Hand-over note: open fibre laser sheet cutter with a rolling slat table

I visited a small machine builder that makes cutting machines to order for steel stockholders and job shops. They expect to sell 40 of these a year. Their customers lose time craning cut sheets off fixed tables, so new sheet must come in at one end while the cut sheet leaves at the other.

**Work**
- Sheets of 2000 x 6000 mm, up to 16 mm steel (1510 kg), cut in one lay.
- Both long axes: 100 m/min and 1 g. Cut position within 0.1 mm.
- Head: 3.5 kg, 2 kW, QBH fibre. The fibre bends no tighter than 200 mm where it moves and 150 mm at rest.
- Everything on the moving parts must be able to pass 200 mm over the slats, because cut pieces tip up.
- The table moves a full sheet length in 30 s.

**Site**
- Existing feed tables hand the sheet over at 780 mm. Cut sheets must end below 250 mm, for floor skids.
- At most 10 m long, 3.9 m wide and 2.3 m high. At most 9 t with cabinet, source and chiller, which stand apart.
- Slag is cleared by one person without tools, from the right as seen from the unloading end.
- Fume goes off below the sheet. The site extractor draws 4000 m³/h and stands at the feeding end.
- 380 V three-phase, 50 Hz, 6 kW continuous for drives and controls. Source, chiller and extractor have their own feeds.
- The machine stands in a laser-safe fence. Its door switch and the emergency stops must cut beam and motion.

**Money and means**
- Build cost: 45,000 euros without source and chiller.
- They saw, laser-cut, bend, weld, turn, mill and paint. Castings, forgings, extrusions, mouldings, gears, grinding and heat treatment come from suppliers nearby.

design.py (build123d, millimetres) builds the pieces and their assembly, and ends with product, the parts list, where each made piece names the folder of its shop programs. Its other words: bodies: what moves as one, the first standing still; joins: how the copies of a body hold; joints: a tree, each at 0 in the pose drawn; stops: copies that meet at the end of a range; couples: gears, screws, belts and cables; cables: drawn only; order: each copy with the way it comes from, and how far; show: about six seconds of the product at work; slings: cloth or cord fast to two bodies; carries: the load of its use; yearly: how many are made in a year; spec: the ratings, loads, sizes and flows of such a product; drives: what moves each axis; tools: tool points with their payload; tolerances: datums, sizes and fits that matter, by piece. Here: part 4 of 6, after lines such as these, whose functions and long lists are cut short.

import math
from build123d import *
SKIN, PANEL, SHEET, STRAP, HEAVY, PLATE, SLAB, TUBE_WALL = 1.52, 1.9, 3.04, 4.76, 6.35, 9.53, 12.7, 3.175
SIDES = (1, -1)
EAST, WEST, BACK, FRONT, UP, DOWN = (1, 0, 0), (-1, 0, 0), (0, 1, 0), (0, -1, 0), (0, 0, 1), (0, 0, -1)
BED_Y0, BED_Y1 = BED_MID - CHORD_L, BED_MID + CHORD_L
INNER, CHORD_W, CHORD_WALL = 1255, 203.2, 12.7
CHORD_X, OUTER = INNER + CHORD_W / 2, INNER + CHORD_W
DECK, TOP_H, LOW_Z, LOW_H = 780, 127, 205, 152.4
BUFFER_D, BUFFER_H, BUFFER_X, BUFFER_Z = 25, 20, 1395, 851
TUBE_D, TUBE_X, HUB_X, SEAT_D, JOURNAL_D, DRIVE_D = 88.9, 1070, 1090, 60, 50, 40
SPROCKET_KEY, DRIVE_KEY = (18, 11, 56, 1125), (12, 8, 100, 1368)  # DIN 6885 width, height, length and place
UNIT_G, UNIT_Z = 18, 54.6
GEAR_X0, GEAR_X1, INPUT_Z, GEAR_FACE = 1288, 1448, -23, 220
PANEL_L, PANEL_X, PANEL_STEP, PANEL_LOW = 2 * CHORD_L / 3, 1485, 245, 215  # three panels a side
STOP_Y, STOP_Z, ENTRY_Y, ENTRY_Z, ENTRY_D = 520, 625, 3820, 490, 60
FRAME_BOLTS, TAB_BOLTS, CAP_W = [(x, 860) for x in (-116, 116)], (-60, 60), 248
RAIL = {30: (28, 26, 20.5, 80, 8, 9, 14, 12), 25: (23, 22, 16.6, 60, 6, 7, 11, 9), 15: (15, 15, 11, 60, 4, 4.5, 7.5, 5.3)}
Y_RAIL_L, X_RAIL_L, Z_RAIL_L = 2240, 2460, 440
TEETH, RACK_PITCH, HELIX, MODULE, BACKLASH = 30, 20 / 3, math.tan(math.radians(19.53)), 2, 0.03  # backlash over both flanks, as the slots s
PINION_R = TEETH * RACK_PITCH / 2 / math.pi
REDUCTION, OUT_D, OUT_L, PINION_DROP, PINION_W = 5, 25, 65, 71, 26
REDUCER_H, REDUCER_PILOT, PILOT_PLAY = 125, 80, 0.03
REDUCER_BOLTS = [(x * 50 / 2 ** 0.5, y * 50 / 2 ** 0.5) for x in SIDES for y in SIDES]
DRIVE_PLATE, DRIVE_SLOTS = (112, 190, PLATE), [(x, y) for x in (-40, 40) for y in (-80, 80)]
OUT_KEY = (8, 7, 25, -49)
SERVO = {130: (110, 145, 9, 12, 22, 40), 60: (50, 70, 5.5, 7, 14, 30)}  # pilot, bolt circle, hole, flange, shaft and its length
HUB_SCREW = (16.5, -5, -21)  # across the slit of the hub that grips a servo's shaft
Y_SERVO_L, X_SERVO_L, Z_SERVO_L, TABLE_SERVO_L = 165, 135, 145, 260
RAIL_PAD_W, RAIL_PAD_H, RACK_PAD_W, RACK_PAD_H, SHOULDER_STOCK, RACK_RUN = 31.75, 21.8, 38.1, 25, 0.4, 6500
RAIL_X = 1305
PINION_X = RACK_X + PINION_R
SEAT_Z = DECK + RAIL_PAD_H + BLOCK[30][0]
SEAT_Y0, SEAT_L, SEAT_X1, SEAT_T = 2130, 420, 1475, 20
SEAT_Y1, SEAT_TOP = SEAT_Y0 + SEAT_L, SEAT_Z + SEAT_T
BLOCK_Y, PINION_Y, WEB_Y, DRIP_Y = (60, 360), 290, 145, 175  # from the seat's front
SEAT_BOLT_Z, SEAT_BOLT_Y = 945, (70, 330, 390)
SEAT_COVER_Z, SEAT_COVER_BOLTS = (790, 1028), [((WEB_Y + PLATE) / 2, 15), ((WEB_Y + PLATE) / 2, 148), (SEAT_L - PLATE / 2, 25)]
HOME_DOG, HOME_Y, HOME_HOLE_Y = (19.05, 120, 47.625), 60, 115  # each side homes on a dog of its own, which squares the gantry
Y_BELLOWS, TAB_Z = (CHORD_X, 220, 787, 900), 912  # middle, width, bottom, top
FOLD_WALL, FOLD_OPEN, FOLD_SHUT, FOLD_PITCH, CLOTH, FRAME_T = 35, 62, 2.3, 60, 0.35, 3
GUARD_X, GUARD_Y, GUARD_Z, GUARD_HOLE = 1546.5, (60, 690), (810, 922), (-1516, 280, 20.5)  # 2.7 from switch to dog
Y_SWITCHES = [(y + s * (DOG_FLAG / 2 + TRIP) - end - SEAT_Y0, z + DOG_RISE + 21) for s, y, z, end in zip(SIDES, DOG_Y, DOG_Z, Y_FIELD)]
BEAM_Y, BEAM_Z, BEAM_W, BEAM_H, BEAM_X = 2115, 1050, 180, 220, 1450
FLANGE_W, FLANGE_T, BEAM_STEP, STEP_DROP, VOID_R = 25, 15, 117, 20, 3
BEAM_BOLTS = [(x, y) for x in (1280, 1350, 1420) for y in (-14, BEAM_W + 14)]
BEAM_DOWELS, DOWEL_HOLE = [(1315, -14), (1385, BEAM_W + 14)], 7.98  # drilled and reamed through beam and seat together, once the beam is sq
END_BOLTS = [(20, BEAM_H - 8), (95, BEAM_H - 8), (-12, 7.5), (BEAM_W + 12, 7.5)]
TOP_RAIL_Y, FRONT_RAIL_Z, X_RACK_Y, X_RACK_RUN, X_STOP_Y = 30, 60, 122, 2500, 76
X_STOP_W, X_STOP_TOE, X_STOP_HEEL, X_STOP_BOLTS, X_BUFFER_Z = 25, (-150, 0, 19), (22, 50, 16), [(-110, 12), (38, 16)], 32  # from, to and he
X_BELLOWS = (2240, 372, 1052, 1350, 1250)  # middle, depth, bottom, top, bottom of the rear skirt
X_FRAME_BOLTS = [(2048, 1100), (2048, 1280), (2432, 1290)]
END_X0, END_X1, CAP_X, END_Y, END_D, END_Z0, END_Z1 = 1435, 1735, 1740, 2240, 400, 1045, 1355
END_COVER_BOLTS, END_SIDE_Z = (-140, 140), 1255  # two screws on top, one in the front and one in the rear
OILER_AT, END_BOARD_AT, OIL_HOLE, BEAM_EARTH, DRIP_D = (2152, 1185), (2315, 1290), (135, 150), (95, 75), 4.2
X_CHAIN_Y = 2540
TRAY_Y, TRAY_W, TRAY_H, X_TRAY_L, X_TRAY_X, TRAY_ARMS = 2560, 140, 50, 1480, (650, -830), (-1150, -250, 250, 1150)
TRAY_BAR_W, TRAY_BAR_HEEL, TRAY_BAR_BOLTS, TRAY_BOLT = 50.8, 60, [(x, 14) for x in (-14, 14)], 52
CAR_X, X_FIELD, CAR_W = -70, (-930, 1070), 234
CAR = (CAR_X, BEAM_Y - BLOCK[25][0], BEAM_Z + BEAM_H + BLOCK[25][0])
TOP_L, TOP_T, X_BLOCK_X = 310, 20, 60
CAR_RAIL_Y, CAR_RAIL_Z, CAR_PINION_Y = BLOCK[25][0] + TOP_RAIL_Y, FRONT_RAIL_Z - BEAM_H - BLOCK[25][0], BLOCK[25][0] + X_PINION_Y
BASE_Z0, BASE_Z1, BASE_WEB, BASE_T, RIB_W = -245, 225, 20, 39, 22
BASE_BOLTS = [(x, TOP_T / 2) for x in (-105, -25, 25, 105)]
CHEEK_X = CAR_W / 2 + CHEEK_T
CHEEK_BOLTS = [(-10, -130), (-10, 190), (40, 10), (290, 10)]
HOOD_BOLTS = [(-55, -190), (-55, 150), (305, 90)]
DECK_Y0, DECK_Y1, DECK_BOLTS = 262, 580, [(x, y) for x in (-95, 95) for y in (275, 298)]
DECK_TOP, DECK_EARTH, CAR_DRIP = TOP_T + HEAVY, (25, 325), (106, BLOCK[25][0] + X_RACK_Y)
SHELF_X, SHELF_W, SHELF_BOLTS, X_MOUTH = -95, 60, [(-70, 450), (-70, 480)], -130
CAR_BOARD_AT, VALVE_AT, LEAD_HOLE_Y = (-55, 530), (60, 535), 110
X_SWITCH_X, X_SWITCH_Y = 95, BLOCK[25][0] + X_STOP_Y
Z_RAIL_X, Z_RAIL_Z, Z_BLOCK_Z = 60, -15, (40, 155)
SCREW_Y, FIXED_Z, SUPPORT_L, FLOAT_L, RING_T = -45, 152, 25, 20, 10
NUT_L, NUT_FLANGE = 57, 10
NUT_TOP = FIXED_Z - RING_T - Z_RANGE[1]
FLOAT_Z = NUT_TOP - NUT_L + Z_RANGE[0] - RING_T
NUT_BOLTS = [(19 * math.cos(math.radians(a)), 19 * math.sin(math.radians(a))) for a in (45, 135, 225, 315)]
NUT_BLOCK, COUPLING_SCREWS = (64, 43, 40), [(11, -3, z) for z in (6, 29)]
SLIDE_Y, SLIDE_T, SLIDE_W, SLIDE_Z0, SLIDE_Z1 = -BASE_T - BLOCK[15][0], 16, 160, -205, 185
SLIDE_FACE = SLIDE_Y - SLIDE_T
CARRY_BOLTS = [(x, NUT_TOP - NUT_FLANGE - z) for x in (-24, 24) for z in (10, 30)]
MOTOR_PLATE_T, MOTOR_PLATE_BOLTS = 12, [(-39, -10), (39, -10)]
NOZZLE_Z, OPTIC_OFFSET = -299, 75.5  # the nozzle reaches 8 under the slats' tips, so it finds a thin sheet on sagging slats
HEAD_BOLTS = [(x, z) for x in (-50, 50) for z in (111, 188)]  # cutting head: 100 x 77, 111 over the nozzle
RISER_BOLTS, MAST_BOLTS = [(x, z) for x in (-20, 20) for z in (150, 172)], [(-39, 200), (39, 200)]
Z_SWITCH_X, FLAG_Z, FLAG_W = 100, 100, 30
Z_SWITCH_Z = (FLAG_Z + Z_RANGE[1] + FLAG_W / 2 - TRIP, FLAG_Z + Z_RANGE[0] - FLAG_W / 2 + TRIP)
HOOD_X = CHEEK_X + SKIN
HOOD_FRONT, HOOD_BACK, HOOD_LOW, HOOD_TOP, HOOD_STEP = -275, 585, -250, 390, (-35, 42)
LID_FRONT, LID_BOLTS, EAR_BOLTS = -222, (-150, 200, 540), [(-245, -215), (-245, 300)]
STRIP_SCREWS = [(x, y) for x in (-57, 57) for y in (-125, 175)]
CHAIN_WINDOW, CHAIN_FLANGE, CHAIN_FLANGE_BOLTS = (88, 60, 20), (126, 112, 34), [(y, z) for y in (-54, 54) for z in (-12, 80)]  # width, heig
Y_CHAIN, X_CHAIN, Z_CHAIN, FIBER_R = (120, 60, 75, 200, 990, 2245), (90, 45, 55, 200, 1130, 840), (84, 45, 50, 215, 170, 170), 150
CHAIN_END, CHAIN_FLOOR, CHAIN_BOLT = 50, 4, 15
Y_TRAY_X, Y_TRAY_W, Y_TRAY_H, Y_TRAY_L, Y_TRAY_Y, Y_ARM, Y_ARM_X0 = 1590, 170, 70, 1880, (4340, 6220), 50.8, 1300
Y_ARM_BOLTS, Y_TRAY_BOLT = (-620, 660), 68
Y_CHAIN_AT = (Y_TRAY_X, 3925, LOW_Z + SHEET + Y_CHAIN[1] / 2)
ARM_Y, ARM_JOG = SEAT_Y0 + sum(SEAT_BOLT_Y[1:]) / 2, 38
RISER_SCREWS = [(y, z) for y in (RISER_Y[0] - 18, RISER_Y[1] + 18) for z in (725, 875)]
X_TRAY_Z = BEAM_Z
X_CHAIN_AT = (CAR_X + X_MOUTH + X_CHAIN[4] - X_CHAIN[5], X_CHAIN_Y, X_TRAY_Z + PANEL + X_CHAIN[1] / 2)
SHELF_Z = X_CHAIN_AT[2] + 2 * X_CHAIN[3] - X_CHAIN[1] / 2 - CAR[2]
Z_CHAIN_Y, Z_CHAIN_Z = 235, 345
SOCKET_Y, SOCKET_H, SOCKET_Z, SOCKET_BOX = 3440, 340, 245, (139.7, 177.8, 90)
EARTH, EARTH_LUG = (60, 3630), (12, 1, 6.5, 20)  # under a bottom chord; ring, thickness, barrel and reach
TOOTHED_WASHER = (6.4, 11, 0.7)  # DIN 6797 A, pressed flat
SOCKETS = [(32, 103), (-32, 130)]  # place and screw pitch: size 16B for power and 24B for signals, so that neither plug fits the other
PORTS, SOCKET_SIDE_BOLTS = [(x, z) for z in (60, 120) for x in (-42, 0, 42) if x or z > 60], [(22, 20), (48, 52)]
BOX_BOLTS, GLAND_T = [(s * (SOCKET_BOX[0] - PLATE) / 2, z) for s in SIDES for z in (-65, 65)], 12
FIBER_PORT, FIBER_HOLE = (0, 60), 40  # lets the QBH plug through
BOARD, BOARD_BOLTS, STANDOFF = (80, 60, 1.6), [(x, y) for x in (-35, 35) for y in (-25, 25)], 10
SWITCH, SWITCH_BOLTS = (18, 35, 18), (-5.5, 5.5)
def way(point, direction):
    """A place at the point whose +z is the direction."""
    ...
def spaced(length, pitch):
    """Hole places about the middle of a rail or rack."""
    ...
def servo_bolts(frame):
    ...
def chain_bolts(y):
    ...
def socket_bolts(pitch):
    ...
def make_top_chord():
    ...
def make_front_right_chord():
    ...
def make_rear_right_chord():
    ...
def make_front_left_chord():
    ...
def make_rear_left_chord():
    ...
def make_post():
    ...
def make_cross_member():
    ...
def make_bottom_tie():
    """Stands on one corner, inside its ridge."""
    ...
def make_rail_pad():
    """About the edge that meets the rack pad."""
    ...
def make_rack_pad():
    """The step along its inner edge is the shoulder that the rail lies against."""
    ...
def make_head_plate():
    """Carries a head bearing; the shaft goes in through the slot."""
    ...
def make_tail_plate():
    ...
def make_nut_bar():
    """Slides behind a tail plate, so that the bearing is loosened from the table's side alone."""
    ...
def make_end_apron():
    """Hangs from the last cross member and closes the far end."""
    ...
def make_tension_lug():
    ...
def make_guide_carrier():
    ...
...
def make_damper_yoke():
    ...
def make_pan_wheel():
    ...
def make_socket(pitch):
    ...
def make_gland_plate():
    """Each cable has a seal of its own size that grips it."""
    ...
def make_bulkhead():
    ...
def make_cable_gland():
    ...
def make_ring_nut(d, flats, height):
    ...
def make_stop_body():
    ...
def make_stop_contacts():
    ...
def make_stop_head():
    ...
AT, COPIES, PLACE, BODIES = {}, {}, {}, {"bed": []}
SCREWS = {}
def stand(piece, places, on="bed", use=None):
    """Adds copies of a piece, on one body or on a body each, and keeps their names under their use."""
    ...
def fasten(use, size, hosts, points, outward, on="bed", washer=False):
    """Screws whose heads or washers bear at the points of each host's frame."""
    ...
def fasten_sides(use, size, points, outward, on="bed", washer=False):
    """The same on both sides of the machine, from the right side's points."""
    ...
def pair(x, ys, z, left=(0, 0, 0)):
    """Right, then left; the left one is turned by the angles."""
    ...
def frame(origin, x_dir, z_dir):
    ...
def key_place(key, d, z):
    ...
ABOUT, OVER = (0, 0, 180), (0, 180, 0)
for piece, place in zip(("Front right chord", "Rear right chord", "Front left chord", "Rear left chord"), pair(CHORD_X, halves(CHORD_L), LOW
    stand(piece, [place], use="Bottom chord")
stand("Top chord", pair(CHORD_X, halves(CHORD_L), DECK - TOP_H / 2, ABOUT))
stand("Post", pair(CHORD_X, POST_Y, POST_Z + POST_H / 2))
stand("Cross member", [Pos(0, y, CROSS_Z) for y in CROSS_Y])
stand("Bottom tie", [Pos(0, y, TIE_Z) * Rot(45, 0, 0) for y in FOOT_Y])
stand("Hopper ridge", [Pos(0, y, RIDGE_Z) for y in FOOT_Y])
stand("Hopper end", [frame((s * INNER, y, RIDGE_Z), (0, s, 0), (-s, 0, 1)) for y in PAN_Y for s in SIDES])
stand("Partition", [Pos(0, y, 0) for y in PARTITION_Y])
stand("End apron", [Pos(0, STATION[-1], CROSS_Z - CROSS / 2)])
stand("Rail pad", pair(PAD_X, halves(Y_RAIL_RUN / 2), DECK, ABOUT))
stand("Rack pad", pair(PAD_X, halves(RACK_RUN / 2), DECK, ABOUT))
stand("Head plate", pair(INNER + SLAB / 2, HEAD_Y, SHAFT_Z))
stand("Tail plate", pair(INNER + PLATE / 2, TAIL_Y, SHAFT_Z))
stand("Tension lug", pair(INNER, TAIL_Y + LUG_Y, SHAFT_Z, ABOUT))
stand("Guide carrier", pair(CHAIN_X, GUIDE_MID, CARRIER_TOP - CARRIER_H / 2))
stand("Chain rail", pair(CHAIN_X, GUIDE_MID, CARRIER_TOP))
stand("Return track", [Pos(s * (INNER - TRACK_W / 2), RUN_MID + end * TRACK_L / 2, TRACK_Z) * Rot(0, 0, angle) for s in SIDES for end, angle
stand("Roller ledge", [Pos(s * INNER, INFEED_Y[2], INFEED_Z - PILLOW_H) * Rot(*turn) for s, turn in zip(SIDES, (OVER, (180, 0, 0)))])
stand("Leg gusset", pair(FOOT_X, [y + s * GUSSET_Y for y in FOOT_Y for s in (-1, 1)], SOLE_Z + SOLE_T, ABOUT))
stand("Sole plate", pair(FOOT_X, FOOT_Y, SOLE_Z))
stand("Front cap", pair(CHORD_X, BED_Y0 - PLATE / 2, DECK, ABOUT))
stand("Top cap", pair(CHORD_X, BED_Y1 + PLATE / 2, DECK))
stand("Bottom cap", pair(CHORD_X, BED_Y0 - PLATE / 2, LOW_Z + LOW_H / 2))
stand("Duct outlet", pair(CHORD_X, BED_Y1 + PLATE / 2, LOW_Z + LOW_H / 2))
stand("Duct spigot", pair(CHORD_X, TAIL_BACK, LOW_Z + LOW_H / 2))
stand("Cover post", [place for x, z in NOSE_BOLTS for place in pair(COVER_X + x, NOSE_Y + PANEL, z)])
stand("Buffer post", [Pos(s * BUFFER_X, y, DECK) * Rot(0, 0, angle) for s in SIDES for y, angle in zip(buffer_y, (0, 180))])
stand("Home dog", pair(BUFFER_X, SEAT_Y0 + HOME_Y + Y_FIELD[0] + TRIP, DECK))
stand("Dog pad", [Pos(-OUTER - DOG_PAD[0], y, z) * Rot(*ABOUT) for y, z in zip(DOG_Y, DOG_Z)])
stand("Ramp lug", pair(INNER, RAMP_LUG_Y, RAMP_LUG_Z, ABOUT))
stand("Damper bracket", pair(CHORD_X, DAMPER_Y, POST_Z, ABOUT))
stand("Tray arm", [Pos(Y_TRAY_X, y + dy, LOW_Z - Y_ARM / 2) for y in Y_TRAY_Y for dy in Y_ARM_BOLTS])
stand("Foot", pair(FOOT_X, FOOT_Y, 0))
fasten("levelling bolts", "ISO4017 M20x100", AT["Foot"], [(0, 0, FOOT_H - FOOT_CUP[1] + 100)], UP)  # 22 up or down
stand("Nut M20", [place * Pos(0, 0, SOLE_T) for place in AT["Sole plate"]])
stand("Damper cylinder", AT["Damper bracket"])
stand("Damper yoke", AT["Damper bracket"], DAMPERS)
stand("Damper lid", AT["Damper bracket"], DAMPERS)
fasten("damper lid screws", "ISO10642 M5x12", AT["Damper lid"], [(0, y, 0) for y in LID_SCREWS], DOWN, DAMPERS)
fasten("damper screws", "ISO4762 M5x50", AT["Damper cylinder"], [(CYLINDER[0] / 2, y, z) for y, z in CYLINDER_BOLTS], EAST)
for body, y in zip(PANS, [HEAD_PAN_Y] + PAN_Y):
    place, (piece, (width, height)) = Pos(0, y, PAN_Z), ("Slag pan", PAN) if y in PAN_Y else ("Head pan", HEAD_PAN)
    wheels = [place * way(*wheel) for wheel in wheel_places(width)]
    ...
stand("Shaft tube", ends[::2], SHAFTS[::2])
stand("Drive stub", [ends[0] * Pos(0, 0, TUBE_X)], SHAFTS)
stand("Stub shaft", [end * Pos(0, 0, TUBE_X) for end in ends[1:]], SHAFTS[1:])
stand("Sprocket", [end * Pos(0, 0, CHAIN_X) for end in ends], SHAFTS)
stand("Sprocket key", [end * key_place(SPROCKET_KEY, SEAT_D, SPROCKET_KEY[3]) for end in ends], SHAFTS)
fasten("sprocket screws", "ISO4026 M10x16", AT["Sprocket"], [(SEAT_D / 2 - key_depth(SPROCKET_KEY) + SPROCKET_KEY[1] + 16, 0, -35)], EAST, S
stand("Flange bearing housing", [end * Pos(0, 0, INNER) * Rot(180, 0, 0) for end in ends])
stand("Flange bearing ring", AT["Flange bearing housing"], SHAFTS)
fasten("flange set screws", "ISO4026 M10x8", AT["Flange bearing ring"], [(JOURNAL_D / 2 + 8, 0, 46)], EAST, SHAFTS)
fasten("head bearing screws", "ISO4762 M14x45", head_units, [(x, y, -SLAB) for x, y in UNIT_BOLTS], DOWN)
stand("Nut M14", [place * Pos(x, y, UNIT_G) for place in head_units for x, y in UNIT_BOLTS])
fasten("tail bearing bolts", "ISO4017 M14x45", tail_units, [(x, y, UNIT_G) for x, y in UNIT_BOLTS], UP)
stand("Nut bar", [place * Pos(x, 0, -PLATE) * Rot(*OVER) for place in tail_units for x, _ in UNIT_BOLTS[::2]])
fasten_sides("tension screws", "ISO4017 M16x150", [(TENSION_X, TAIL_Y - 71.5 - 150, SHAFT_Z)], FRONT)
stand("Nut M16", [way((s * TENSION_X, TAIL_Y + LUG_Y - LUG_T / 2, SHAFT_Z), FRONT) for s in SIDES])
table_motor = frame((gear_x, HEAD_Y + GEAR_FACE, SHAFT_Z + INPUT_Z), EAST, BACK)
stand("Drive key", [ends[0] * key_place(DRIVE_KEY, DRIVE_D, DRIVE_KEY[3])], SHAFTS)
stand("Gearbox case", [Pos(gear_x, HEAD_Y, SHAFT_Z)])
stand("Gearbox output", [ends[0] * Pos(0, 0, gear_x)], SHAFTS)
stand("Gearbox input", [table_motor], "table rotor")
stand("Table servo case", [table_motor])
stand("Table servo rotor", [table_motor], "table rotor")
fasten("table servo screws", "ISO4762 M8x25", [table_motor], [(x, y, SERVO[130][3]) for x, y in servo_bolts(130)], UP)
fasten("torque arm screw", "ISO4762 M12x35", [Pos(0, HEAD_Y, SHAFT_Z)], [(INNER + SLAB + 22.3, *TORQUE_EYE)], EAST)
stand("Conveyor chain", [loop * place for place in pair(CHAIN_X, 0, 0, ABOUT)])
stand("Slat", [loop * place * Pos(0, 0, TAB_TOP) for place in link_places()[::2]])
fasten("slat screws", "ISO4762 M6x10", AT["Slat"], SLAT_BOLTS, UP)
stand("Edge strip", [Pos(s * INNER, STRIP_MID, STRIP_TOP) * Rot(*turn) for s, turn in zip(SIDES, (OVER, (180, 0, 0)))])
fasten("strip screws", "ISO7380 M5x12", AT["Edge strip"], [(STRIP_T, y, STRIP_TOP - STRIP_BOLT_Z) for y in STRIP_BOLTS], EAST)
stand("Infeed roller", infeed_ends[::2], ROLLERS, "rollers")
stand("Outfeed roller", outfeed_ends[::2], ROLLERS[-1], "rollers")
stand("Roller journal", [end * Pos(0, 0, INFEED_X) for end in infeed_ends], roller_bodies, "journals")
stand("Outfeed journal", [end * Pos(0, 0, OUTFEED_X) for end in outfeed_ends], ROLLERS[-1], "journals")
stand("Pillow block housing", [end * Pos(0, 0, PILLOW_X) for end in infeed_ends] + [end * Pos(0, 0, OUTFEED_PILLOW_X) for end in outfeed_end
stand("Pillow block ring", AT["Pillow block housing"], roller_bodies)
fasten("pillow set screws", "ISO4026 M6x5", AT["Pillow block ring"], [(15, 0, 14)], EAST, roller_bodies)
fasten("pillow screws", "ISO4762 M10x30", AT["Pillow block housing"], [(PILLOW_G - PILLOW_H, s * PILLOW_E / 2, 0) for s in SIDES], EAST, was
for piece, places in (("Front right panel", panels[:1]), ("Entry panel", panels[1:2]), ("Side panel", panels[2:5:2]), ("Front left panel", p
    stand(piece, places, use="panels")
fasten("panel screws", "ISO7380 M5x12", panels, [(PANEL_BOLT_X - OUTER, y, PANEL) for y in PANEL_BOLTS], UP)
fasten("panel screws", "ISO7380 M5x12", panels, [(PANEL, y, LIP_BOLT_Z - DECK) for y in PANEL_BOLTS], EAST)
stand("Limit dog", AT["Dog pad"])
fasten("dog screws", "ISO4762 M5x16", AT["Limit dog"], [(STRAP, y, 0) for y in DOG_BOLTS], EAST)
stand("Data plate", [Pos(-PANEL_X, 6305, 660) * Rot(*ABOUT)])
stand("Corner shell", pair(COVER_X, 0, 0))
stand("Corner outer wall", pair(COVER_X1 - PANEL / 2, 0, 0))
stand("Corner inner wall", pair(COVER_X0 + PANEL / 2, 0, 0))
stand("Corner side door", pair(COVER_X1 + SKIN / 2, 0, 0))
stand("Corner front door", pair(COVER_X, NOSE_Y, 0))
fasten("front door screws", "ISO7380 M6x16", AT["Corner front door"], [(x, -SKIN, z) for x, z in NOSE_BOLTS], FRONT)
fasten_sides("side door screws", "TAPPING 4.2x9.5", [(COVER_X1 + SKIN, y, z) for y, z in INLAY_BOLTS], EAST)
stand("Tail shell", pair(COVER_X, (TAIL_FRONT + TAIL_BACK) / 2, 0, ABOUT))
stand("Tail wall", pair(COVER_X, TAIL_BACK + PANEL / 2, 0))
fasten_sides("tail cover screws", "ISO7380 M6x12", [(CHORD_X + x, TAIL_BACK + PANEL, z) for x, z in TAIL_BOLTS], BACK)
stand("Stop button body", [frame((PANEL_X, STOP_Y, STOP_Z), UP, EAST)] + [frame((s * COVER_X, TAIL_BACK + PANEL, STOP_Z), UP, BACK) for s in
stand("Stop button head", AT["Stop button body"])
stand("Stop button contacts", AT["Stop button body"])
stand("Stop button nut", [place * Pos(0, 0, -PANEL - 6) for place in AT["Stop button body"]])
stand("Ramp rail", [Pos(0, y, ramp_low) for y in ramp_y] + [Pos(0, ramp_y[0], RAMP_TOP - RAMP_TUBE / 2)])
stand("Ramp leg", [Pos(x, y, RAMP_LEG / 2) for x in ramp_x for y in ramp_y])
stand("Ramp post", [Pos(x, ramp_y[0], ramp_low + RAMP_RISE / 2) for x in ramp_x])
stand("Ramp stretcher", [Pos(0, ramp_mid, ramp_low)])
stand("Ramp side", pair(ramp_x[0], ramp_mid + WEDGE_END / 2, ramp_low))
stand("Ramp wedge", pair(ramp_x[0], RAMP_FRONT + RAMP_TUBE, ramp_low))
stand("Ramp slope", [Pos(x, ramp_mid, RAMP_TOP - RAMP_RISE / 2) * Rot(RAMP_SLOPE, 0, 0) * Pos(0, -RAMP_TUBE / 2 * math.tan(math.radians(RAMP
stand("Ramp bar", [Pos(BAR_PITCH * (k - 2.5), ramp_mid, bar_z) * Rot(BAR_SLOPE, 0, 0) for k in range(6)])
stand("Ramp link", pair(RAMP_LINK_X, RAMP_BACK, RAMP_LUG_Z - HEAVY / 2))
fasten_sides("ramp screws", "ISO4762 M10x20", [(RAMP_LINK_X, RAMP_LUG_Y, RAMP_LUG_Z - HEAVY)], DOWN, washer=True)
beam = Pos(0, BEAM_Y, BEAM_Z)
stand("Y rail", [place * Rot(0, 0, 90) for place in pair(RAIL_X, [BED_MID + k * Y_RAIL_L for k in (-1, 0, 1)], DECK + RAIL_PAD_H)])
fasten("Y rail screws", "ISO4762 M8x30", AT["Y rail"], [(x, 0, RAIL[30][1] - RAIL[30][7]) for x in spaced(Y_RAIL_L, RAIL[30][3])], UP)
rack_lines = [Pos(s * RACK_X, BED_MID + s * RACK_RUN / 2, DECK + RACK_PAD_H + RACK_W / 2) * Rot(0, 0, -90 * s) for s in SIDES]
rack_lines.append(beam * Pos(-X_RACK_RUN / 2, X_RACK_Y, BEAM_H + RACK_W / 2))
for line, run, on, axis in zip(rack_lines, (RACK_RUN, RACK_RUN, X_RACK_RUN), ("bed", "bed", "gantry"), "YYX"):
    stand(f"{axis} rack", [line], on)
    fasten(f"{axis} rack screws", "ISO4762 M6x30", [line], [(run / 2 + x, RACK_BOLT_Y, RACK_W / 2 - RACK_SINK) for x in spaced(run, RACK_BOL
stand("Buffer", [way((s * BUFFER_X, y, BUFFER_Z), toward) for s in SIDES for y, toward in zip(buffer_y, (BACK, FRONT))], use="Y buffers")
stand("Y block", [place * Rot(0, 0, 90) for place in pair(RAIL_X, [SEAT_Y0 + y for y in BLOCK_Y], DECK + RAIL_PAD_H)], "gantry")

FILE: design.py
for s, hand in zip(SIDES, ("Right", "Left")):
    stand(f"{hand} seat base", [Pos(s * RAIL_X, SEAT_Y0, SEAT_Z + SEAT_T / 2)], "gantry", "Seat base")
    stand(f"{hand} seat top", [Pos(s * RAIL_X, BEAM_Y, BEAM_Z - SEAT_T / 2)], "gantry", "Seat top")
stand("Seat front", pair(RAIL_X, SEAT_Y0 + PLATE / 2, SEAT_TOP, ABOUT), "gantry")
stand("Seat web", pair(RAIL_X, SEAT_Y0 + WEB_Y + PLATE / 2, SEAT_TOP, ABOUT), "gantry")
stand("Seat back", pair(RAIL_X, SEAT_Y1 - PLATE / 2, SEAT_TOP, ABOUT), "gantry")
stand("Seat inner wall", pair(INNER + PLATE / 2, SEAT_Y0, SEAT_TOP), "gantry")
stand("Seat outer wall", pair(SEAT_X1 - PLATE / 2, SEAT_Y0, SEAT_TOP), "gantry")
fasten_sides("seat screws", "ISO4762 M8x30", [(RAIL_X + x, SEAT_Y0 + y, SEAT_TOP) for x, y in seat_block_bolts()], UP, "gantry", washer=True)
stand("Seat cover", pair(INNER - PANEL / 2, SEAT_Y0, SEAT_TOP), "gantry")
fasten_sides("seat cover screws", "ISO7380 M4x10", [(INNER - PANEL, SEAT_Y0 + y, SEAT_TOP + z) for y, z in SEAT_COVER_BOLTS], WEST, "gantry")

# ---- The three rack drives: right, left and X
car = Pos(*CAR)
DRIVES, drive_bodies = ("right", "left", "X"), ["gantry", "gantry", "carriage"]
stand("Drive plate", pair(PINION_X, SEAT_Y0 + PINION_Y, SEAT_TOP) + [car * Pos(0, CAR_PINION_Y, TOP_T) * Rot(0, 0, 90)], drive_bodies)
faces = [Pos(place.position) * Pos(0, 0, DRIVE_PLATE[2]) for place in AT["Drive plate"]]
flanges = [face * Pos(0, 0, REDUCER_H) for face in faces]
pinion_bodies, rotor_bodies = [f"{name} pinion" for name in DRIVES], [f"{name} rotor" for name in DRIVES]
pinion_z = PINION_W / 2 - PINION_DROP


def in_mesh(face, line):
    """The reducer's output, turned so that the pinion's teeth stand in the rack's gaps."""
    at = (line.inverse() * face * Pos(0, 0, pinion_z)).position
    return line * Pos(at.X, at.Y, at.Z - pinion_z) * Rot(0, 0, math.degrees((at.Z * HELIX - at.X % RACK_PITCH) / PINION_R))


outputs = [in_mesh(face, line) for face, line in zip(faces, rack_lines)]
stand("Reducer case", faces, drive_bodies)
stand("Reducer output", outputs, pinion_bodies)
stand("Reducer sun", flanges, rotor_bodies)
stand("Pinion key", [place * key_place(OUT_KEY, OUT_D, OUT_KEY[3]) for place in outputs], pinion_bodies)
stand("Pinion", [place * Pos(0, 0, pinion_z) for place in outputs], pinion_bodies)
fasten("pinion screws", "ISO4762 M8x20", outputs, [(0, 0, -PINION_DROP)], DOWN, pinion_bodies)
fasten("reducer screws", "ISO4762 M10x20", AT["Drive plate"], [(x, y, 0) for x, y in REDUCER_BOLTS], DOWN, drive_bodies)
fasten("drive plate screws", "ISO4762 M8x25", AT["Drive plate"], [(x, y, DRIVE_PLATE[2]) for x, y in DRIVE_SLOTS], UP, drive_bodies, washer=True)

stand("Y servo case", [flange * Rot(0, 0, 90) for flange in flanges[:2]], drive_bodies, "servo cases")
stand("X servo case", flanges[2:], drive_bodies[2:], "servo cases")
stand("Y servo rotor", flanges[:2], rotor_bodies, "servo rotors")
stand("X servo rotor", flanges[2:], rotor_bodies[2:], "servo rotors")
fasten("servo screws", "ISO4762 M8x25", flanges, [(x, y, SERVO[130][3]) for x, y in servo_bolts(130)], UP, drive_bodies)
fasten("hub screws", "ISO4762 M5x16", flanges + [table_motor], [HUB_SCREW], FRONT, rotor_bodies + ["table rotor"])

# ---- Beam
stand("Beam", [beam], "gantry")
fasten_sides("beam screws", "ISO4762 M8x30", [(x, BEAM_Y + y, BEAM_Z + FLANGE_T) for x, y in BEAM_BOLTS], UP, "gantry")
stand("Dowel", [beam * Pos(s * x, y, FLANGE_T - 30) for s in SIDES for x, y in BEAM_DOWELS], "gantry")
stand("X rail", [beam * Pos(0, TOP_RAIL_Y, BEAM_H), beam * frame((0, 0, FRONT_RAIL_Z), EAST, FRONT)], "gantry")
fasten("X rail screws", "ISO4762 M6x25", AT["X rail"], [(x, 0, RAIL[25][1] - RAIL[25][7]) for x in spaced(X_RAIL_L, RAIL[25][3])], UP, "gantry")
stand("X stop", [beam * place for place in pair(x_stop_x(), X_STOP_Y, BEAM_H, ABOUT)], "gantry")
fasten("X stop screws", "ISO4762 M6x25", AT["X stop"], [(x, 0, z) for x, z in X_STOP_BOLTS], UP, "gantry")
stand("Buffer", [place * way((0, 0, X_BUFFER_Z), WEST) for place in AT["X stop"]], "gantry", "X buffers")
end_x = BEAM_X + PLATE
stand("Beam end plate", pair(BEAM_X + PLATE / 2, BEAM_Y, BEAM_Z), "gantry")
fasten_sides("end plate screws", "ISO4762 M6x20", [(end_x, BEAM_Y + y, BEAM_Z + z) for y, z in END_BOLTS], EAST, "gantry")
stand("Right end cover", [Pos(END_X0, END_Y, END_Z1)], "gantry")
stand("Left end cover", [Pos(-END_X0, END_Y, END_Z1)], "gantry")
stand("End saddle", pair(END_X0, END_Y, END_Z1, ABOUT), "gantry")
stand("End cap", [frame((s * CAP_X, END_Y, (END_Z0 + END_Z1) / 2), UP, (-s, 0, 0)) for s in SIDES], "gantry")
fasten_sides("end cover screws", "ISO7380 M5x12", [(BEAM_X + PLATE / 2, END_Y + y, END_Z1 + SKIN) for y in END_COVER_BOLTS], UP, "gantry")
for s in SIDES:
    fasten_sides("end cover screws", "ISO7380 M5x12", [(BEAM_X + PLATE / 2, END_Y + s * (END_D / 2 + SKIN), END_SIDE_Z)], (0, s, 0), "gantry")
fasten_sides("end cap screws", "TAPPING 4.2x9.5", [(CAP_X - 17, END_Y + y, END_Z1 + SKIN) for y in END_COVER_BOLTS], UP, "gantry")
stand("Oiler", [frame((-end_x, *OILER_AT), FRONT, WEST)], "gantry")
fasten("oiler screws", "ISO4762 M6x20", AT["Oiler"], [(x, 115, 11) for x in (-45, 45)], UP, "gantry")
stand("Switch guard", [Pos(-SEAT_X1, SEAT_Y0, SEAT_Z)], "gantry")
fasten("guard screws", "ISO7380 M6x12", [Pos(0, SEAT_Y0, SEAT_BOLT_Z)], [(-SEAT_X1 - SHEET, y, 0) for y in SEAT_BOLT_Y], WEST, "gantry")
stand("Cable gland", [Pos(GUARD_HOLE[0], SEAT_Y0 + GUARD_HOLE[1], GUARD_Z[1])], "gantry")
stand("Bulkhead nut", [AT["Cable gland"][0] * Pos(0, 0, -SHEET - 6)], "gantry", "gland nut")
stand("Chain arm", [Pos(SEAT_X1, ARM_Y, SEAT_BOLT_Z)], "gantry")
fasten("arm screws", "ISO4762 M6x12", [Pos(0, SEAT_Y0, SEAT_BOLT_Z)], [(SEAT_X1 + STRAP, y, 0) for y in SEAT_BOLT_Y], EAST, "gantry")
stand("Riser cover", [AT["Chain arm"][0] * Pos(ARM_JOG + STRAP, 0, 0)], "gantry")
fasten("riser cover screws", "ISO7380 M5x8", AT["Riser cover"], [(PANEL, y - ARM_Y, z - SEAT_BOLT_Z) for y, z in RISER_SCREWS], EAST, "gantry")
stand("Tray bracket", [Pos(x, BEAM_Y + BEAM_W, X_TRAY_Z) for x in TRAY_ARMS], "gantry")
fasten("bracket screws", "ISO4762 M6x25", AT["Tray bracket"], [(x, y, FLANGE_T) for x, y in TRAY_BAR_BOLTS], UP, "gantry")
stand("Right X tray", [Pos(X_TRAY_X[0], TRAY_Y, X_TRAY_Z) * Rot(0, 0, 90)], "gantry")
stand("Left X tray", [Pos(X_TRAY_X[1], TRAY_Y, X_TRAY_Z) * Rot(0, 0, 90)], "gantry")
fasten("X tray screws", "ISO7380 M5x8", [Pos(0, TRAY_Y, X_TRAY_Z)], [(x, TRAY_BOLT, PANEL) for x in TRAY_ARMS], UP, "gantry")

# ---- Carriage
stand("X block", [Pos(CAR_X + s * X_BLOCK_X, 0, 0) * rail for rail in AT["X rail"] for s in (-1, 1)], "carriage")
for piece in ("Carriage top", "Z base", "Carriage deck", "Chain shelf", "Chain mast", "Right hood side", "Left hood side", "Hood front", "Hood lid"):
    stand(piece, [car], "carriage")
stand("Lid strip", [car * Pos(0, 0, HOOD_TOP)], "carriage")
stand("Hood cap", [car * Pos(0, 0, HOOD_TOP - SKIN)], "carriage")
stand("Right cheek", [car * Pos(CAR_W / 2, 0, 0)], "carriage")
stand("Left cheek", [car * Pos(-CAR_W / 2, 0, 0)], "carriage")
fasten("top block screws", "ISO4762 M6x20", [car], [(x, y, TOP_T - 7) for x, y in top_block_bolts()], UP, "carriage")
fasten("Z base screws", "ISO4762 M6x20", [car], [(x, 7 - BASE_WEB, z) for x, z in front_block_bolts()], FRONT, "carriage")
fasten("Z base screws", "ISO4762 M8x30", [car], [(x, 9 - BASE_WEB, z) for x, z in BASE_BOLTS], FRONT, "carriage")
fasten("mast screws", "ISO4762 M6x20", [car], [(x, 7 - BASE_WEB, z) for x, z in MAST_BOLTS], FRONT, "carriage")
fasten("deck screws", "ISO7380 M5x16", [car], [(x, y, DECK_TOP) for x, y in DECK_BOLTS], UP, "carriage")
fasten("shelf screws", "ISO7380 M5x12", [car], [(x, y, DECK_TOP + STRAP) for x, y in SHELF_BOLTS], UP, "carriage")
stand("Valve block", [car * Pos(*VALVE_AT, DECK_TOP)], "carriage")
fasten("valve screws", "ISO7380 M5x12", [car], [(x, y, DECK_TOP + 5) for x, y in valve_bolts()], UP, "carriage")
for s in SIDES:
    fasten("cheek screws", "ISO10642 M5x16", [car], [(s * CHEEK_X, y, z) for y, z in CHEEK_BOLTS], (s, 0, 0), "carriage")
    fasten("hood screws", "ISO7380 M5x8", [car], [(s * HOOD_X, y, z) for y, z in HOOD_BOLTS], (s, 0, 0), "carriage")
    fasten("lid screws", "TAPPING 4.2x9.5", [car], [(s * HOOD_X, y, HOOD_TOP - 15) for y in LID_BOLTS], (s, 0, 0), "carriage")
    fasten("hood front screws", "TAPPING 4.2x9.5", [car], [(s * HOOD_X, y, z) for y, z in EAR_BOLTS], (s, 0, 0), "carriage")
fasten("lid strip screws", "TAPPING 4.2x9.5", AT["Lid strip"], [(x, y, SKIN) for x, y in STRIP_SCREWS], UP, "carriage")
stand("Chain flange", [car * Pos(-HOOD_X, X_CHAIN_Y - CAR[1], SHELF_Z)], "carriage")
fasten("chain flange screws", "TAPPING 4.2x9.5", AT["Chain flange"], [(-PANEL, y, z) for y, z in CHAIN_FLANGE_BOLTS], WEST, "carriage")

# ---- Z axis and head
screw_axis = car * Pos(0, SCREW_Y, 0)
z_motor = screw_axis * Pos(0, 0, BASE_Z1 + MOTOR_PLATE_T) * Rot(0, 0, -90)
head = car * Pos(0, SLIDE_FACE - OPTIC_OFFSET, NOZZLE_Z)
stand("Z rail", [car * frame((s * Z_RAIL_X, -BASE_T, Z_RAIL_Z), UP, FRONT) for s in SIDES], "carriage")
fasten("Z rail screws", "ISO4762 M4x16", AT["Z rail"], [(x, 0, RAIL[15][1] - RAIL[15][7]) for x in spaced(Z_RAIL_L, RAIL[15][3])], UP, "carriage")
stand("Z block", [rail * Pos(z - Z_RAIL_Z, 0, 0) for z in Z_BLOCK_Z for rail in AT["Z rail"]], "slide")
stand("Ball screw", [screw_axis * Pos(0, 0, FIXED_Z)], "Z screw")
stand("Ball nut", [screw_axis * Pos(0, 0, NUT_TOP)], "slide")
stand("Nut block", [screw_axis * Pos(0, 0, NUT_TOP - NUT_FLANGE)], "slide")
fasten("nut screws", "ISO4762 M5x20", AT["Ball nut"], [(x, y, 0) for x, y in NUT_BOLTS], UP, "slide")
stand("Fixed support housing", AT["Ball screw"], "carriage")
stand("Fixed support rings", AT["Ball screw"], "Z screw")
stand("Lock nut", [screw_axis * Pos(0, 0, FIXED_Z + SUPPORT_L)], "Z screw")
stand("Floating support housing", [screw_axis * Pos(0, 0, FLOAT_Z - FLOAT_L)], "carriage")
stand("Floating support rings", AT["Floating support housing"], "Z screw")
stand("Stop ring", [screw_axis * Pos(0, 0, z) for z in (FIXED_Z - RING_T, FLOAT_Z)], "carriage")
fasten("support screws", "ISO4762 M6x50", [car], [(x, SCREW_Y - 10, z) for x, z in support_bolts()], FRONT, "carriage")
stand("Coupling", [screw_axis * Pos(0, 0, FIXED_Z + 37)], "Z screw")
fasten("coupling screws", "ISO4762 M3x10", AT["Coupling"], COUPLING_SCREWS, FRONT, "Z screw")
stand("Z motor plate", [screw_axis * Pos(0, 0, BASE_Z1)], "carriage")
fasten("motor plate screws", "ISO4762 M6x20", [car], [(x, y, BASE_Z1 + MOTOR_PLATE_T) for x, y in MOTOR_PLATE_BOLTS], UP, "carriage")
stand("Z servo case", [z_motor], "carriage")
stand("Z servo rotor", [z_motor], "Z screw")
fasten("Z servo screws", "ISO4762 M5x16", [z_motor], [(x, y, SERVO[60][3]) for x, y in servo_bolts(60)], UP, "carriage")
stand("Z slide", [car], "slide")
fasten("slide screws", "ISO4762 M4x20", [car], [(x, SLIDE_FACE, z) for x, z in z_block_bolts()], FRONT, "slide")
fasten("slide screws", "ISO4762 M6x25", [car], [(x, SLIDE_FACE, z) for x, z in CARRY_BOLTS], FRONT, "slide")
stand("Z flag", [car * Pos(0, 0, FLAG_Z)], "slide")
fasten("flag screws", "ISO7380 M4x8", AT["Z flag"], [(SLIDE_W / 2 + PANEL, SLIDE_Y - SLIDE_T / 2, z) for z in (-8, 8)], EAST, "slide")
stand("Chain riser", [car], "slide")
fasten("riser screws", "ISO7380 M5x12", [car], [(x, SLIDE_FACE - SHEET, z) for x, z in RISER_BOLTS], FRONT, "slide")
for piece in ("Head body", "Ceramic ring", "Nozzle"):
    stand(piece, [head], "slide", "head")
stand("Head lens", [head * Pos(0, 0, z) for z in (86, 150, 225, 255)], "slide", "head")
stand("Fiber plug", [head * Pos(0, 0, 364)], "slide")
fasten("head screws", "ISO4762 M6x16", [head], [(x, OPTIC_OFFSET - 5, z) for x, z in HEAD_BOLTS], FRONT, "slide")

# ---- Switches, boards and sockets
for axis, places, size, on in (
        ("Y", [frame((SHEET - GUARD_X, SEAT_Y0 + y, z), DOWN, EAST) for y, z in Y_SWITCHES], "ISO4762 M3x16", "gantry"),
        ("home", [frame((s * BUFFER_X, SEAT_Y0 + HOME_Y, SEAT_Z), EAST, DOWN) for s in SIDES], "ISO4762 M3x20", "gantry"),
        ("X", [car * frame((s * X_SWITCH_X, X_SWITCH_Y, 0), BACK, DOWN) for s in SIDES], "ISO4762 M3x20", "carriage"),
        ("Z", [car * frame((Z_SWITCH_X, -BASE_WEB, z), EAST, FRONT) for z in Z_SWITCH_Z], "ISO4762 M3x20", "carriage")):
    stand("Proximity switch", places, on, f"{axis} switches")
    fasten(f"{axis} switch screws", size, places, [(0, y, SWITCH[2] - 5) for y in SWITCH_BOLTS], UP, on)
board_seats, board_bodies = [frame((-end_x, *END_BOARD_AT), FRONT, WEST), car * Pos(*CAR_BOARD_AT, DECK_TOP)], ["gantry", "carriage"]
stand("Standoff", [seat * Pos(x, y, 0) for seat in board_seats for x, y in BOARD_BOLTS], [on for on in board_bodies for _ in BOARD_BOLTS])
stand("Sensor board", [seat * Pos(0, 0, STANDOFF) for seat in board_seats], board_bodies)
fasten("board screws", "ISO7380 M3x6", AT["Sensor board"], [(x, y, BOARD[2]) for x, y in BOARD_BOLTS], UP, board_bodies)
stand("Front Y tray", [Pos(Y_TRAY_X, Y_TRAY_Y[0], LOW_Z)])
stand("Rear Y tray", [Pos(Y_TRAY_X, Y_TRAY_Y[1], LOW_Z)])
fasten("Y tray screws", "ISO7380 M5x10", AT["Tray arm"], [(s * Y_TRAY_BOLT, 0, Y_ARM / 2 + SHEET) for s in SIDES], UP)
sockets = Pos(Y_TRAY_X, SOCKET_Y, LOW_Z + SHEET)
stand("Socket panel", [sockets])
for s in SIDES:
    fasten("socket panel screws", "ISO7380 M4x8", [sockets], [(s * Y_TRAY_W / 2, y, z) for y, z in SOCKET_SIDE_BOLTS], (s, 0, 0))
for piece, (x, pitch) in zip(("Power socket", "Signal socket"), SOCKETS):
    stand(piece, [sockets * frame((x, 0, SOCKET_Z), EAST, FRONT)], use="sockets")
    fasten("socket screws", "ISO7380 M4x10", AT[piece], [(u, v, 5) for u, v in socket_bolts(pitch)], UP)
stand("Socket box", [sockets * Pos(0, STRAP, SOCKET_Z)])
stand("Gland plate", [AT["Socket box"][0] * Pos(0, SOCKET_BOX[2], 0)])
fasten("gland plate screws", "ISO4762 M4x20", AT["Gland plate"], [(x, GLAND_T, z) for x, z in BOX_BOLTS], BACK)
stand("Bulkhead", [sockets * frame((x, 0, z), EAST, FRONT) for x, z in PORTS])
stand("Bulkhead nut", [place * Pos(0, 0, -STRAP - 6) for place in AT["Bulkhead"]])
stand("Fiber grommet", [sockets * way((FIBER_PORT[0], 0, FIBER_PORT[1]), FRONT)])
stand("Entry grommet", [way((PANEL_X, ENTRY_Y, ENTRY_Z), EAST)])
for lug, size, on in ((frame((CHORD_X + EARTH[0], EARTH[1], LOW_Z), EAST, DOWN), "ISO4762 M6x12", "bed"), (beam * frame((end_x, *BEAM_EARTH), BACK, EAST), "ISO4762 M6x10", "gantry"),
                      (car * frame((*DECK_EARTH, DECK_TOP), BACK, UP), "ISO7380 M6x8", "carriage")):
    stand("Earth lug", [lug], on)
    stand("Toothed washer", [lug * Pos(0, 0, EARTH_LUG[1])], on, "washers of earth screws")
    fasten("earth screws", size, [lug], [(0, 0, EARTH_LUG[1] + TOOTHED_WASHER[2])], UP, on)

# ---- Bellows and cable chains
stand("Near Y bellows", [place * Rot(*ABOUT) for place in pair(Y_BELLOWS[0], BED_Y0, Y_BELLOWS[2])], "gantry")
stand("Far Y bellows", pair(Y_BELLOWS[0], BED_Y1, Y_BELLOWS[2]), "gantry")
for y, outward in ((BED_Y0 + FRAME_T, BACK), (BED_Y1 - FRAME_T, FRONT)):
    fasten_sides("Y bellows screws", "ISO7380 M4x12", [(Y_BELLOWS[0] + x, y, z) for x, z in FRAME_BOLTS], outward)
for y, outward in ((SEAT_Y0 - FRAME_T, FRONT), (SEAT_Y1 + FRAME_T, BACK)):
    fasten_sides("Y bellows screws", "ISO7380 M4x12", [(Y_BELLOWS[0] + x, y, TAB_Z) for x in TAB_BOLTS], outward, "gantry")
stand("Right X bellows", [Pos(CAR_X + CHEEK_X, X_BELLOWS[0], X_BELLOWS[2])], "carriage")
stand("Left X bellows", [Pos(-BEAM_X, X_BELLOWS[0], X_BELLOWS[2])], "carriage")
fasten_sides("X bellows screws", "ISO7380 M4x8", [(BEAM_X - FRAME_T, y, z) for y, z in X_FRAME_BOLTS], WEST, "gantry")
for s in SIDES:
    fasten("X bellows screws", "ISO7380 M4x8", [Pos(CAR_X, 0, 0)], [(s * (CHEEK_X + FRAME_T), y, z) for y, z in X_FRAME_BOLTS], (s, 0, 0), "carriage")
stand("Y cable chain", [Pos(*Y_CHAIN_AT)])
stand("X cable chain", [Pos(*X_CHAIN_AT) * Rot(0, 0, 90)], "gantry")
stand("Z cable chain", [car * frame((0, Z_CHAIN_Y, Z_CHAIN_Z), EAST, FRONT)], "carriage")
for axis, (_, height, _, radius, first, last), floor, fixed, moving in (
        ("Y", Y_CHAIN, -1, ("bed", SHEET), ("gantry", STRAP)), ("X", X_CHAIN, -1, ("gantry", PANEL), ("carriage", STRAP)), ("Z", Z_CHAIN, 1, ("carriage", HEAVY), ("slide", SHEET))):
    host, lift = AT[f"{axis} cable chain"][0], height / 2 - CHAIN_FLOOR
    for (on, wall), y, z, outward in ((fixed, 0, floor * lift, -floor), (moving, first - last, 2 * radius - lift, 1)):
        points = [(u, v, z) for u, v in chain_bolts(y + CHAIN_END / 2)]
        fasten(f"{axis} chain screws", "ISO7380 M5x16" if wall < HEAVY else "ISO7380 M5x10", [host], points, (0, 0, outward), on)
        if wall < HEAVY:
            stand("Nylon nut", [host * way(p, (0, 0, -outward)) * Pos(0, 0, CHAIN_FLOOR + wall) for p in points], on, f"{axis} chain nuts")


def copies(shape, piece):
    return [place * shape for place in AT[piece]]


def screws(piece):
    return copies(make_screw(*SCREWS[piece]), piece)


if __name__ == "__main__":
    assembly = Compound(children=[
        *copies(make_front_right_chord(), "Front right chord"),  # Front right chord
        *copies(make_rear_right_chord(), "Rear right chord"),  # Rear right chord
        *copies(make_front_left_chord(), "Front left chord"),  # Front left chord
        *copies(make_rear_left_chord(), "Rear left chord"),  # Rear left chord
        *copies(make_top_chord(), "Top chord"),  # Top chord
        *copies(make_post(), "Post"),  # Post
        *copies(make_cross_member(), "Cross member"),  # Cross member
        *copies(make_bottom_tie(), "Bottom tie"),  # Bottom tie
        *copies(make_hopper_ridge(), "Hopper ridge"),  # Hopper ridge
        *copies(make_hopper_end(), "Hopper end"),  # Hopper end
        *copies(make_partition(), "Partition"),  # Partition
        *copies(make_end_apron(), "End apron"),  # End apron
        *copies(make_rail_pad(), "Rail pad"),  # Rail pad
        *copies(make_rack_pad(), "Rack pad"),  # Rack pad
        *copies(make_head_plate(), "Head plate"),  # Head plate
        *copies(make_tail_plate(), "Tail plate"),  # Tail plate
        *copies(make_tension_lug(), "Tension lug"),  # Tension lug
        *copies(make_guide_carrier(), "Guide carrier"),  # Guide carrier

        *copies(make_chain_rail(), "Chain rail"),  # Chain rail
        *copies(make_return_track(), "Return track"),  # Return track
        *copies(make_roller_ledge(), "Roller ledge"),  # Roller ledge
        *copies(make_leg_gusset(), "Leg gusset"),  # Leg gusset
        *copies(make_sole_plate(), "Sole plate"),  # Sole plate
        *copies(make_front_cap(), "Front cap"),  # Front cap
        *copies(make_top_cap(), "Top cap"),  # Top cap
        *copies(make_bottom_cap(), "Bottom cap"),  # Bottom cap
        *copies(make_cover_post(), "Cover post"),  # Cover post
        *copies(make_buffer_post(), "Buffer post"),  # Buffer post
        *copies(make_home_dog(), "Home dog"),  # Home dog
        *copies(make_dog_pad(), "Dog pad"),  # Dog pad
        *copies(make_ramp_lug(), "Ramp lug"),  # Ramp lug
        *copies(make_damper_bracket(), "Damper bracket"),  # Damper bracket
        *copies(make_tray_arm(), "Tray arm"),  # Tray arm
        *copies(make_duct_outlet(), "Duct outlet"),  # Duct outlet
        *copies(make_duct_spigot(), "Duct spigot"),  # Duct spigot
        *copies(make_foot(), "Foot"),  # Foot
        *copies(make_nut(20), "Nut M20"),  # Nut M20
        *copies(make_damper_cylinder(), "Damper cylinder"),  # Damper cylinder
        *copies(make_damper_yoke(), "Damper yoke"),  # Damper yoke
        *copies(make_damper_lid(), "Damper lid"),  # Damper lid
        *copies(make_slag_pan(), "Slag pan"),  # Slag pan
        *copies(make_head_pan(), "Head pan"),  # Head pan
        *copies(make_pan_handle(), "Pan handle"),  # Pan handle
        *copies(make_pan_wheel(), "Pan wheel"),  # Pan wheel
        *copies(make_pan_rib(), "Pan rib"),  # Pan rib
        *copies(make_nut(10), "Nut M10"),  # Nut M10
        *copies(make_shaft_tube(), "Shaft tube"),  # Shaft tube
        *copies(make_drive_stub(), "Drive stub"),  # Drive stub
        *copies(make_stub_shaft(), "Stub shaft"),  # Stub shaft
        *copies(make_sprocket(), "Sprocket"),  # Sprocket
        *copies(make_key(SPROCKET_KEY), "Sprocket key"),  # Sprocket key
        *copies(make_flange_housing(), "Flange bearing housing"),  # Flange bearing housing
        *copies(make_insert_ring(JOURNAL_D, 62.5, 3, UNIT_Z, 10, 46), "Flange bearing ring"),  # Flange bearing ring
        *copies(make_nut(14), "Nut M14"),  # Nut M14
        *copies(make_nut_bar(), "Nut bar"),  # Nut bar
        *copies(make_nut(16), "Nut M16"),  # Nut M16
        *copies(make_key(DRIVE_KEY), "Drive key"),  # Drive key
        *copies(make_gearbox_case(), "Gearbox case"),  # Gearbox case
        *copies(make_gearbox_output(), "Gearbox output"),  # Gearbox output
        *copies(make_gear_input(30, GEAR_FACE - 75), "Gearbox input"),  # Gearbox input
        *copies(make_servo_case(130, TABLE_SERVO_L), "Table servo case"),  # Table servo case
        *copies(make_servo_rotor(130, TABLE_SERVO_L), "Table servo rotor"),  # Table servo rotor
        *copies(make_conveyor_chain(), "Conveyor chain"),  # Conveyor chain
        *copies(make_slat(), "Slat"),  # Slat
        *copies(make_edge_strip(), "Edge strip"),  # Edge strip
        *copies(make_infeed_roller(), "Infeed roller"),  # Infeed roller
        *copies(make_roller_journal(), "Roller journal"),  # Roller journal
        *copies(make_outfeed_roller(), "Outfeed roller"),  # Outfeed roller
        *copies(make_outfeed_journal(), "Outfeed journal"),  # Outfeed journal
        *copies(make_pillow_housing(), "Pillow block housing"),  # Pillow block housing
        *copies(make_insert_ring(20, 28.2, -12.7, 18.3, 6, 14), "Pillow block ring"),  # Pillow block ring
        *copies(make_washer(10), "Washer M10"),  # Washer M10
        *copies(make_front_right_panel(), "Front right panel"),  # Front right panel
        *copies(make_entry_panel(), "Entry panel"),  # Entry panel
        *copies(make_side_panel(), "Side panel"),  # Side panel
        *copies(make_front_left_panel(), "Front left panel"),  # Front left panel
        *copies(make_rear_left_panel(), "Rear left panel"),  # Rear left panel
        *copies(make_limit_dog(), "Limit dog"),  # Limit dog
        *copies(make_data_plate(), "Data plate"),  # Data plate
        *copies(make_corner_shell(), "Corner shell"),  # Corner shell
        *copies(make_corner_outer_wall(), "Corner outer wall"),  # Corner outer wall
        *copies(make_corner_inner_wall(), "Corner inner wall"),  # Corner inner wall
        *copies(make_corner_side_door(), "Corner side door"),  # Corner side door
        *copies(make_corner_front_door(), "Corner front door"),  # Corner front door
        *copies(make_tail_shell(), "Tail shell"),  # Tail shell
        *copies(make_tail_wall(), "Tail wall"),  # Tail wall
        *copies(make_stop_body(), "Stop button body"),  # Stop button body
        *copies(make_stop_head(), "Stop button head"),  # Stop button head
        *copies(make_stop_contacts(), "Stop button contacts"),  # Stop button contacts
        *copies(make_ring_nut(22, 27, 6), "Stop button nut"),  # Stop button nut
        *copies(make_ramp_rail(), "Ramp rail"),  # Ramp rail
        *copies(make_ramp_leg(), "Ramp leg"),  # Ramp leg
        *copies(make_ramp_post(), "Ramp post"),  # Ramp post
        *copies(make_ramp_stretcher(), "Ramp stretcher"),  # Ramp stretcher
        *copies(make_ramp_side(), "Ramp side"),  # Ramp side
        *copies(make_ramp_wedge(), "Ramp wedge"),  # Ramp wedge
        *copies(make_ramp_slope(), "Ramp slope"),  # Ramp slope
        *copies(make_ramp_bar(), "Ramp bar"),  # Ramp bar
        *copies(make_ramp_link(), "Ramp link"),  # Ramp link
        *copies(make_rail(30, Y_RAIL_L), "Y rail"),  # Y rail
        *copies(make_rack_run(RACK_RUN), "Y rack"),  # Y rack
        *copies(make_rack_run(X_RACK_RUN), "X rack"),  # X rack
        *copies(make_buffer(), "Buffer"),  # Buffer
        *copies(make_block(30), "Y block"),  # Y block
        *copies(make_right_seat_base(), "Right seat base"),  # Right seat base
        *copies(make_right_seat_top(), "Right seat top"),  # Right seat top
        *copies(make_left_seat_base(), "Left seat base"),  # Left seat base
        *copies(make_left_seat_top(), "Left seat top"),  # Left seat top
        *copies(make_seat_front(), "Seat front"),  # Seat front
        *copies(make_seat_web(), "Seat web"),  # Seat web
        *copies(make_seat_back(), "Seat back"),  # Seat back
        *copies(make_seat_inner_wall(), "Seat inner wall"),  # Seat inner wall
        *copies(make_seat_outer_wall(), "Seat outer wall"),  # Seat outer wall
        *copies(make_seat_cover(), "Seat cover"),  # Seat cover
        *copies(make_washer(8), "Washer M8"),  # Washer M8
        *copies(make_drive_plate(), "Drive plate"),  # Drive plate
        *copies(make_reducer_case(), "Reducer case"),  # Reducer case
        *copies(make_reducer_output(), "Reducer output"),  # Reducer output
        *copies(make_gear_input(20, REDUCER_H - 37), "Reducer sun"),  # Reducer sun
        *copies(make_key(OUT_KEY), "Pinion key"),  # Pinion key
        *copies(make_pinion(), "Pinion"),  # Pinion
        *copies(make_servo_case(130, Y_SERVO_L), "Y servo case"),  # Y servo case
        *copies(make_servo_case(130, X_SERVO_L), "X servo case"),  # X servo case
        *copies(make_servo_rotor(130, Y_SERVO_L), "Y servo rotor"),  # Y servo rotor
        *copies(make_servo_rotor(130, X_SERVO_L), "X servo rotor"),  # X servo rotor
        *copies(make_beam(), "Beam"),  # Beam
        *copies(make_dowel(), "Dowel"),  # Dowel
        *copies(make_rail(25, X_RAIL_L), "X rail"),  # X rail
        *copies(make_x_stop(), "X stop"),  # X stop
        *copies(make_beam_end_plate(), "Beam end plate"),  # Beam end plate
        *copies(make_right_end_cover(), "Right end cover"),  # Right end cover
        *copies(make_left_end_cover(), "Left end cover"),  # Left end cover
        *copies(make_end_saddle(), "End saddle"),  # End saddle
        *copies(make_end_cap(), "End cap"),  # End cap
        *copies(make_oiler(), "Oiler"),  # Oiler
        *copies(make_switch_guard(), "Switch guard"),  # Switch guard
        *copies(make_cable_gland(), "Cable gland"),  # Cable gland
        *copies(make_ring_nut(20, 24, 6), "Bulkhead nut"),  # Bulkhead nut
        *copies(make_chain_arm(), "Chain arm"),  # Chain arm
        *copies(make_riser_cover(), "Riser cover"),  # Riser cover
        *copies(make_tray_bracket(), "Tray bracket"),  # Tray bracket
        *copies(make_right_x_tray(), "Right X tray"),  # Right X tray
        *copies(make_left_x_tray(), "Left X tray"),  # Left X tray
        *copies(make_block(25), "X block"),  # X block
        *copies(make_carriage_top(), "Carriage top"),  # Carriage top
        *copies(make_z_base(), "Z base"),  # Z base
        *copies(make_carriage_deck(), "Carriage deck"),  # Carriage deck
        *copies(make_chain_shelf(), "Chain shelf"),  # Chain shelf
        *copies(make_chain_mast(), "Chain mast"),  # Chain mast
        *copies(make_right_hood_side(), "Right hood side"),  # Right hood side
        *copies(make_left_hood_side(), "Left hood side"),  # Left hood side
        *copies(make_hood_front(), "Hood front"),  # Hood front
        *copies(make_hood_lid(), "Hood lid"),  # Hood lid
        *copies(make_lid_strip(), "Lid strip"),  # Lid strip
        *copies(make_chain_flange(), "Chain flange"),  # Chain flange
        *copies(make_hood_cap(), "Hood cap"),  # Hood cap
        *copies(make_right_cheek(), "Right cheek"),  # Right cheek
        *copies(make_left_cheek(), "Left cheek"),  # Left cheek
        *copies(make_valve_block(), "Valve block"),  # Valve block
        *copies(make_rail(15, Z_RAIL_L), "Z rail"),  # Z rail
        *copies(make_block(15), "Z block"),  # Z block
        *copies(make_ball_screw(), "Ball screw"),  # Ball screw
        *copies(make_ball_nut(), "Ball nut"),  # Ball nut
        *copies(make_nut_block(), "Nut block"),  # Nut block
        *copies(make_support(SUPPORT_L, (6, 19)), "Fixed support housing"),  # Fixed support housing
        *copies(make_support_rings(SUPPORT_L, 12), "Fixed support rings"),  # Fixed support rings
        *copies(make_lock_nut(), "Lock nut"),  # Lock nut
        *copies(make_support(FLOAT_L, (FLOAT_L / 2,)), "Floating support housing"),  # Floating support housing
        *copies(make_support_rings(FLOAT_L, 10), "Floating support rings"),  # Floating support rings
        *copies(make_stop_ring(), "Stop ring"),  # Stop ring
        *copies(make_coupling(), "Coupling"),  # Coupling
        *copies(make_z_motor_plate(), "Z motor plate"),  # Z motor plate
        *copies(make_servo_case(60, Z_SERVO_L), "Z servo case"),  # Z servo case
        *copies(make_servo_rotor(60, Z_SERVO_L), "Z servo rotor"),  # Z servo rotor
        *copies(make_z_slide(), "Z slide"),  # Z slide
        *copies(make_z_flag(), "Z flag"),  # Z flag
        *copies(make_chain_riser(), "Chain riser"),  # Chain riser
        *copies(make_head_body(), "Head body"),  # Head body
        *copies(make_ceramic_ring(), "Ceramic ring"),  # Ceramic ring
        *copies(make_nozzle(), "Nozzle"),  # Nozzle
        *copies(make_head_lens(), "Head lens"),  # Head lens
        *copies(make_fiber_plug(), "Fiber plug"),  # Fiber plug
        *copies(make_switch(), "Proximity switch"),  # Proximity switch
        *copies(make_standoff(), "Standoff"),  # Standoff
        *copies(make_sensor_board(), "Sensor board"),  # Sensor board
        *copies(make_front_y_tray(), "Front Y tray"),  # Front Y tray
        *copies(make_rear_y_tray(), "Rear Y tray"),  # Rear Y tray
        *copies(make_socket_panel(), "Socket panel"),  # Socket panel
        *copies(make_socket(SOCKETS[0][1]), "Power socket"),  # Power socket
        *copies(make_socket(SOCKETS[1][1]), "Signal socket"),  # Signal socket
        *copies(make_socket_box(), "Socket box"),  # Socket box
        *copies(make_gland_plate(), "Gland plate"),  # Gland plate
        *copies(make_bulkhead(), "Bulkhead"),  # Bulkhead
        *copies(make_grommet(FIBER_HOLE, STRAP, 9.2), "Fiber grommet"),  # Fiber grommet
        *copies(make_grommet(ENTRY_D, PANEL, 50), "Entry grommet"),  # Entry grommet
        *copies(make_earth_lug(), "Earth lug"),  # Earth lug
        *copies(make_toothed_washer(), "Toothed washer"),  # Toothed washer
        *copies(make_y_bellows(SEAT_Y0 - BED_Y0), "Near Y bellows"),  # Near Y bellows
        *copies(make_y_bellows(BED_Y1 - SEAT_Y1), "Far Y bellows"),  # Far Y bellows
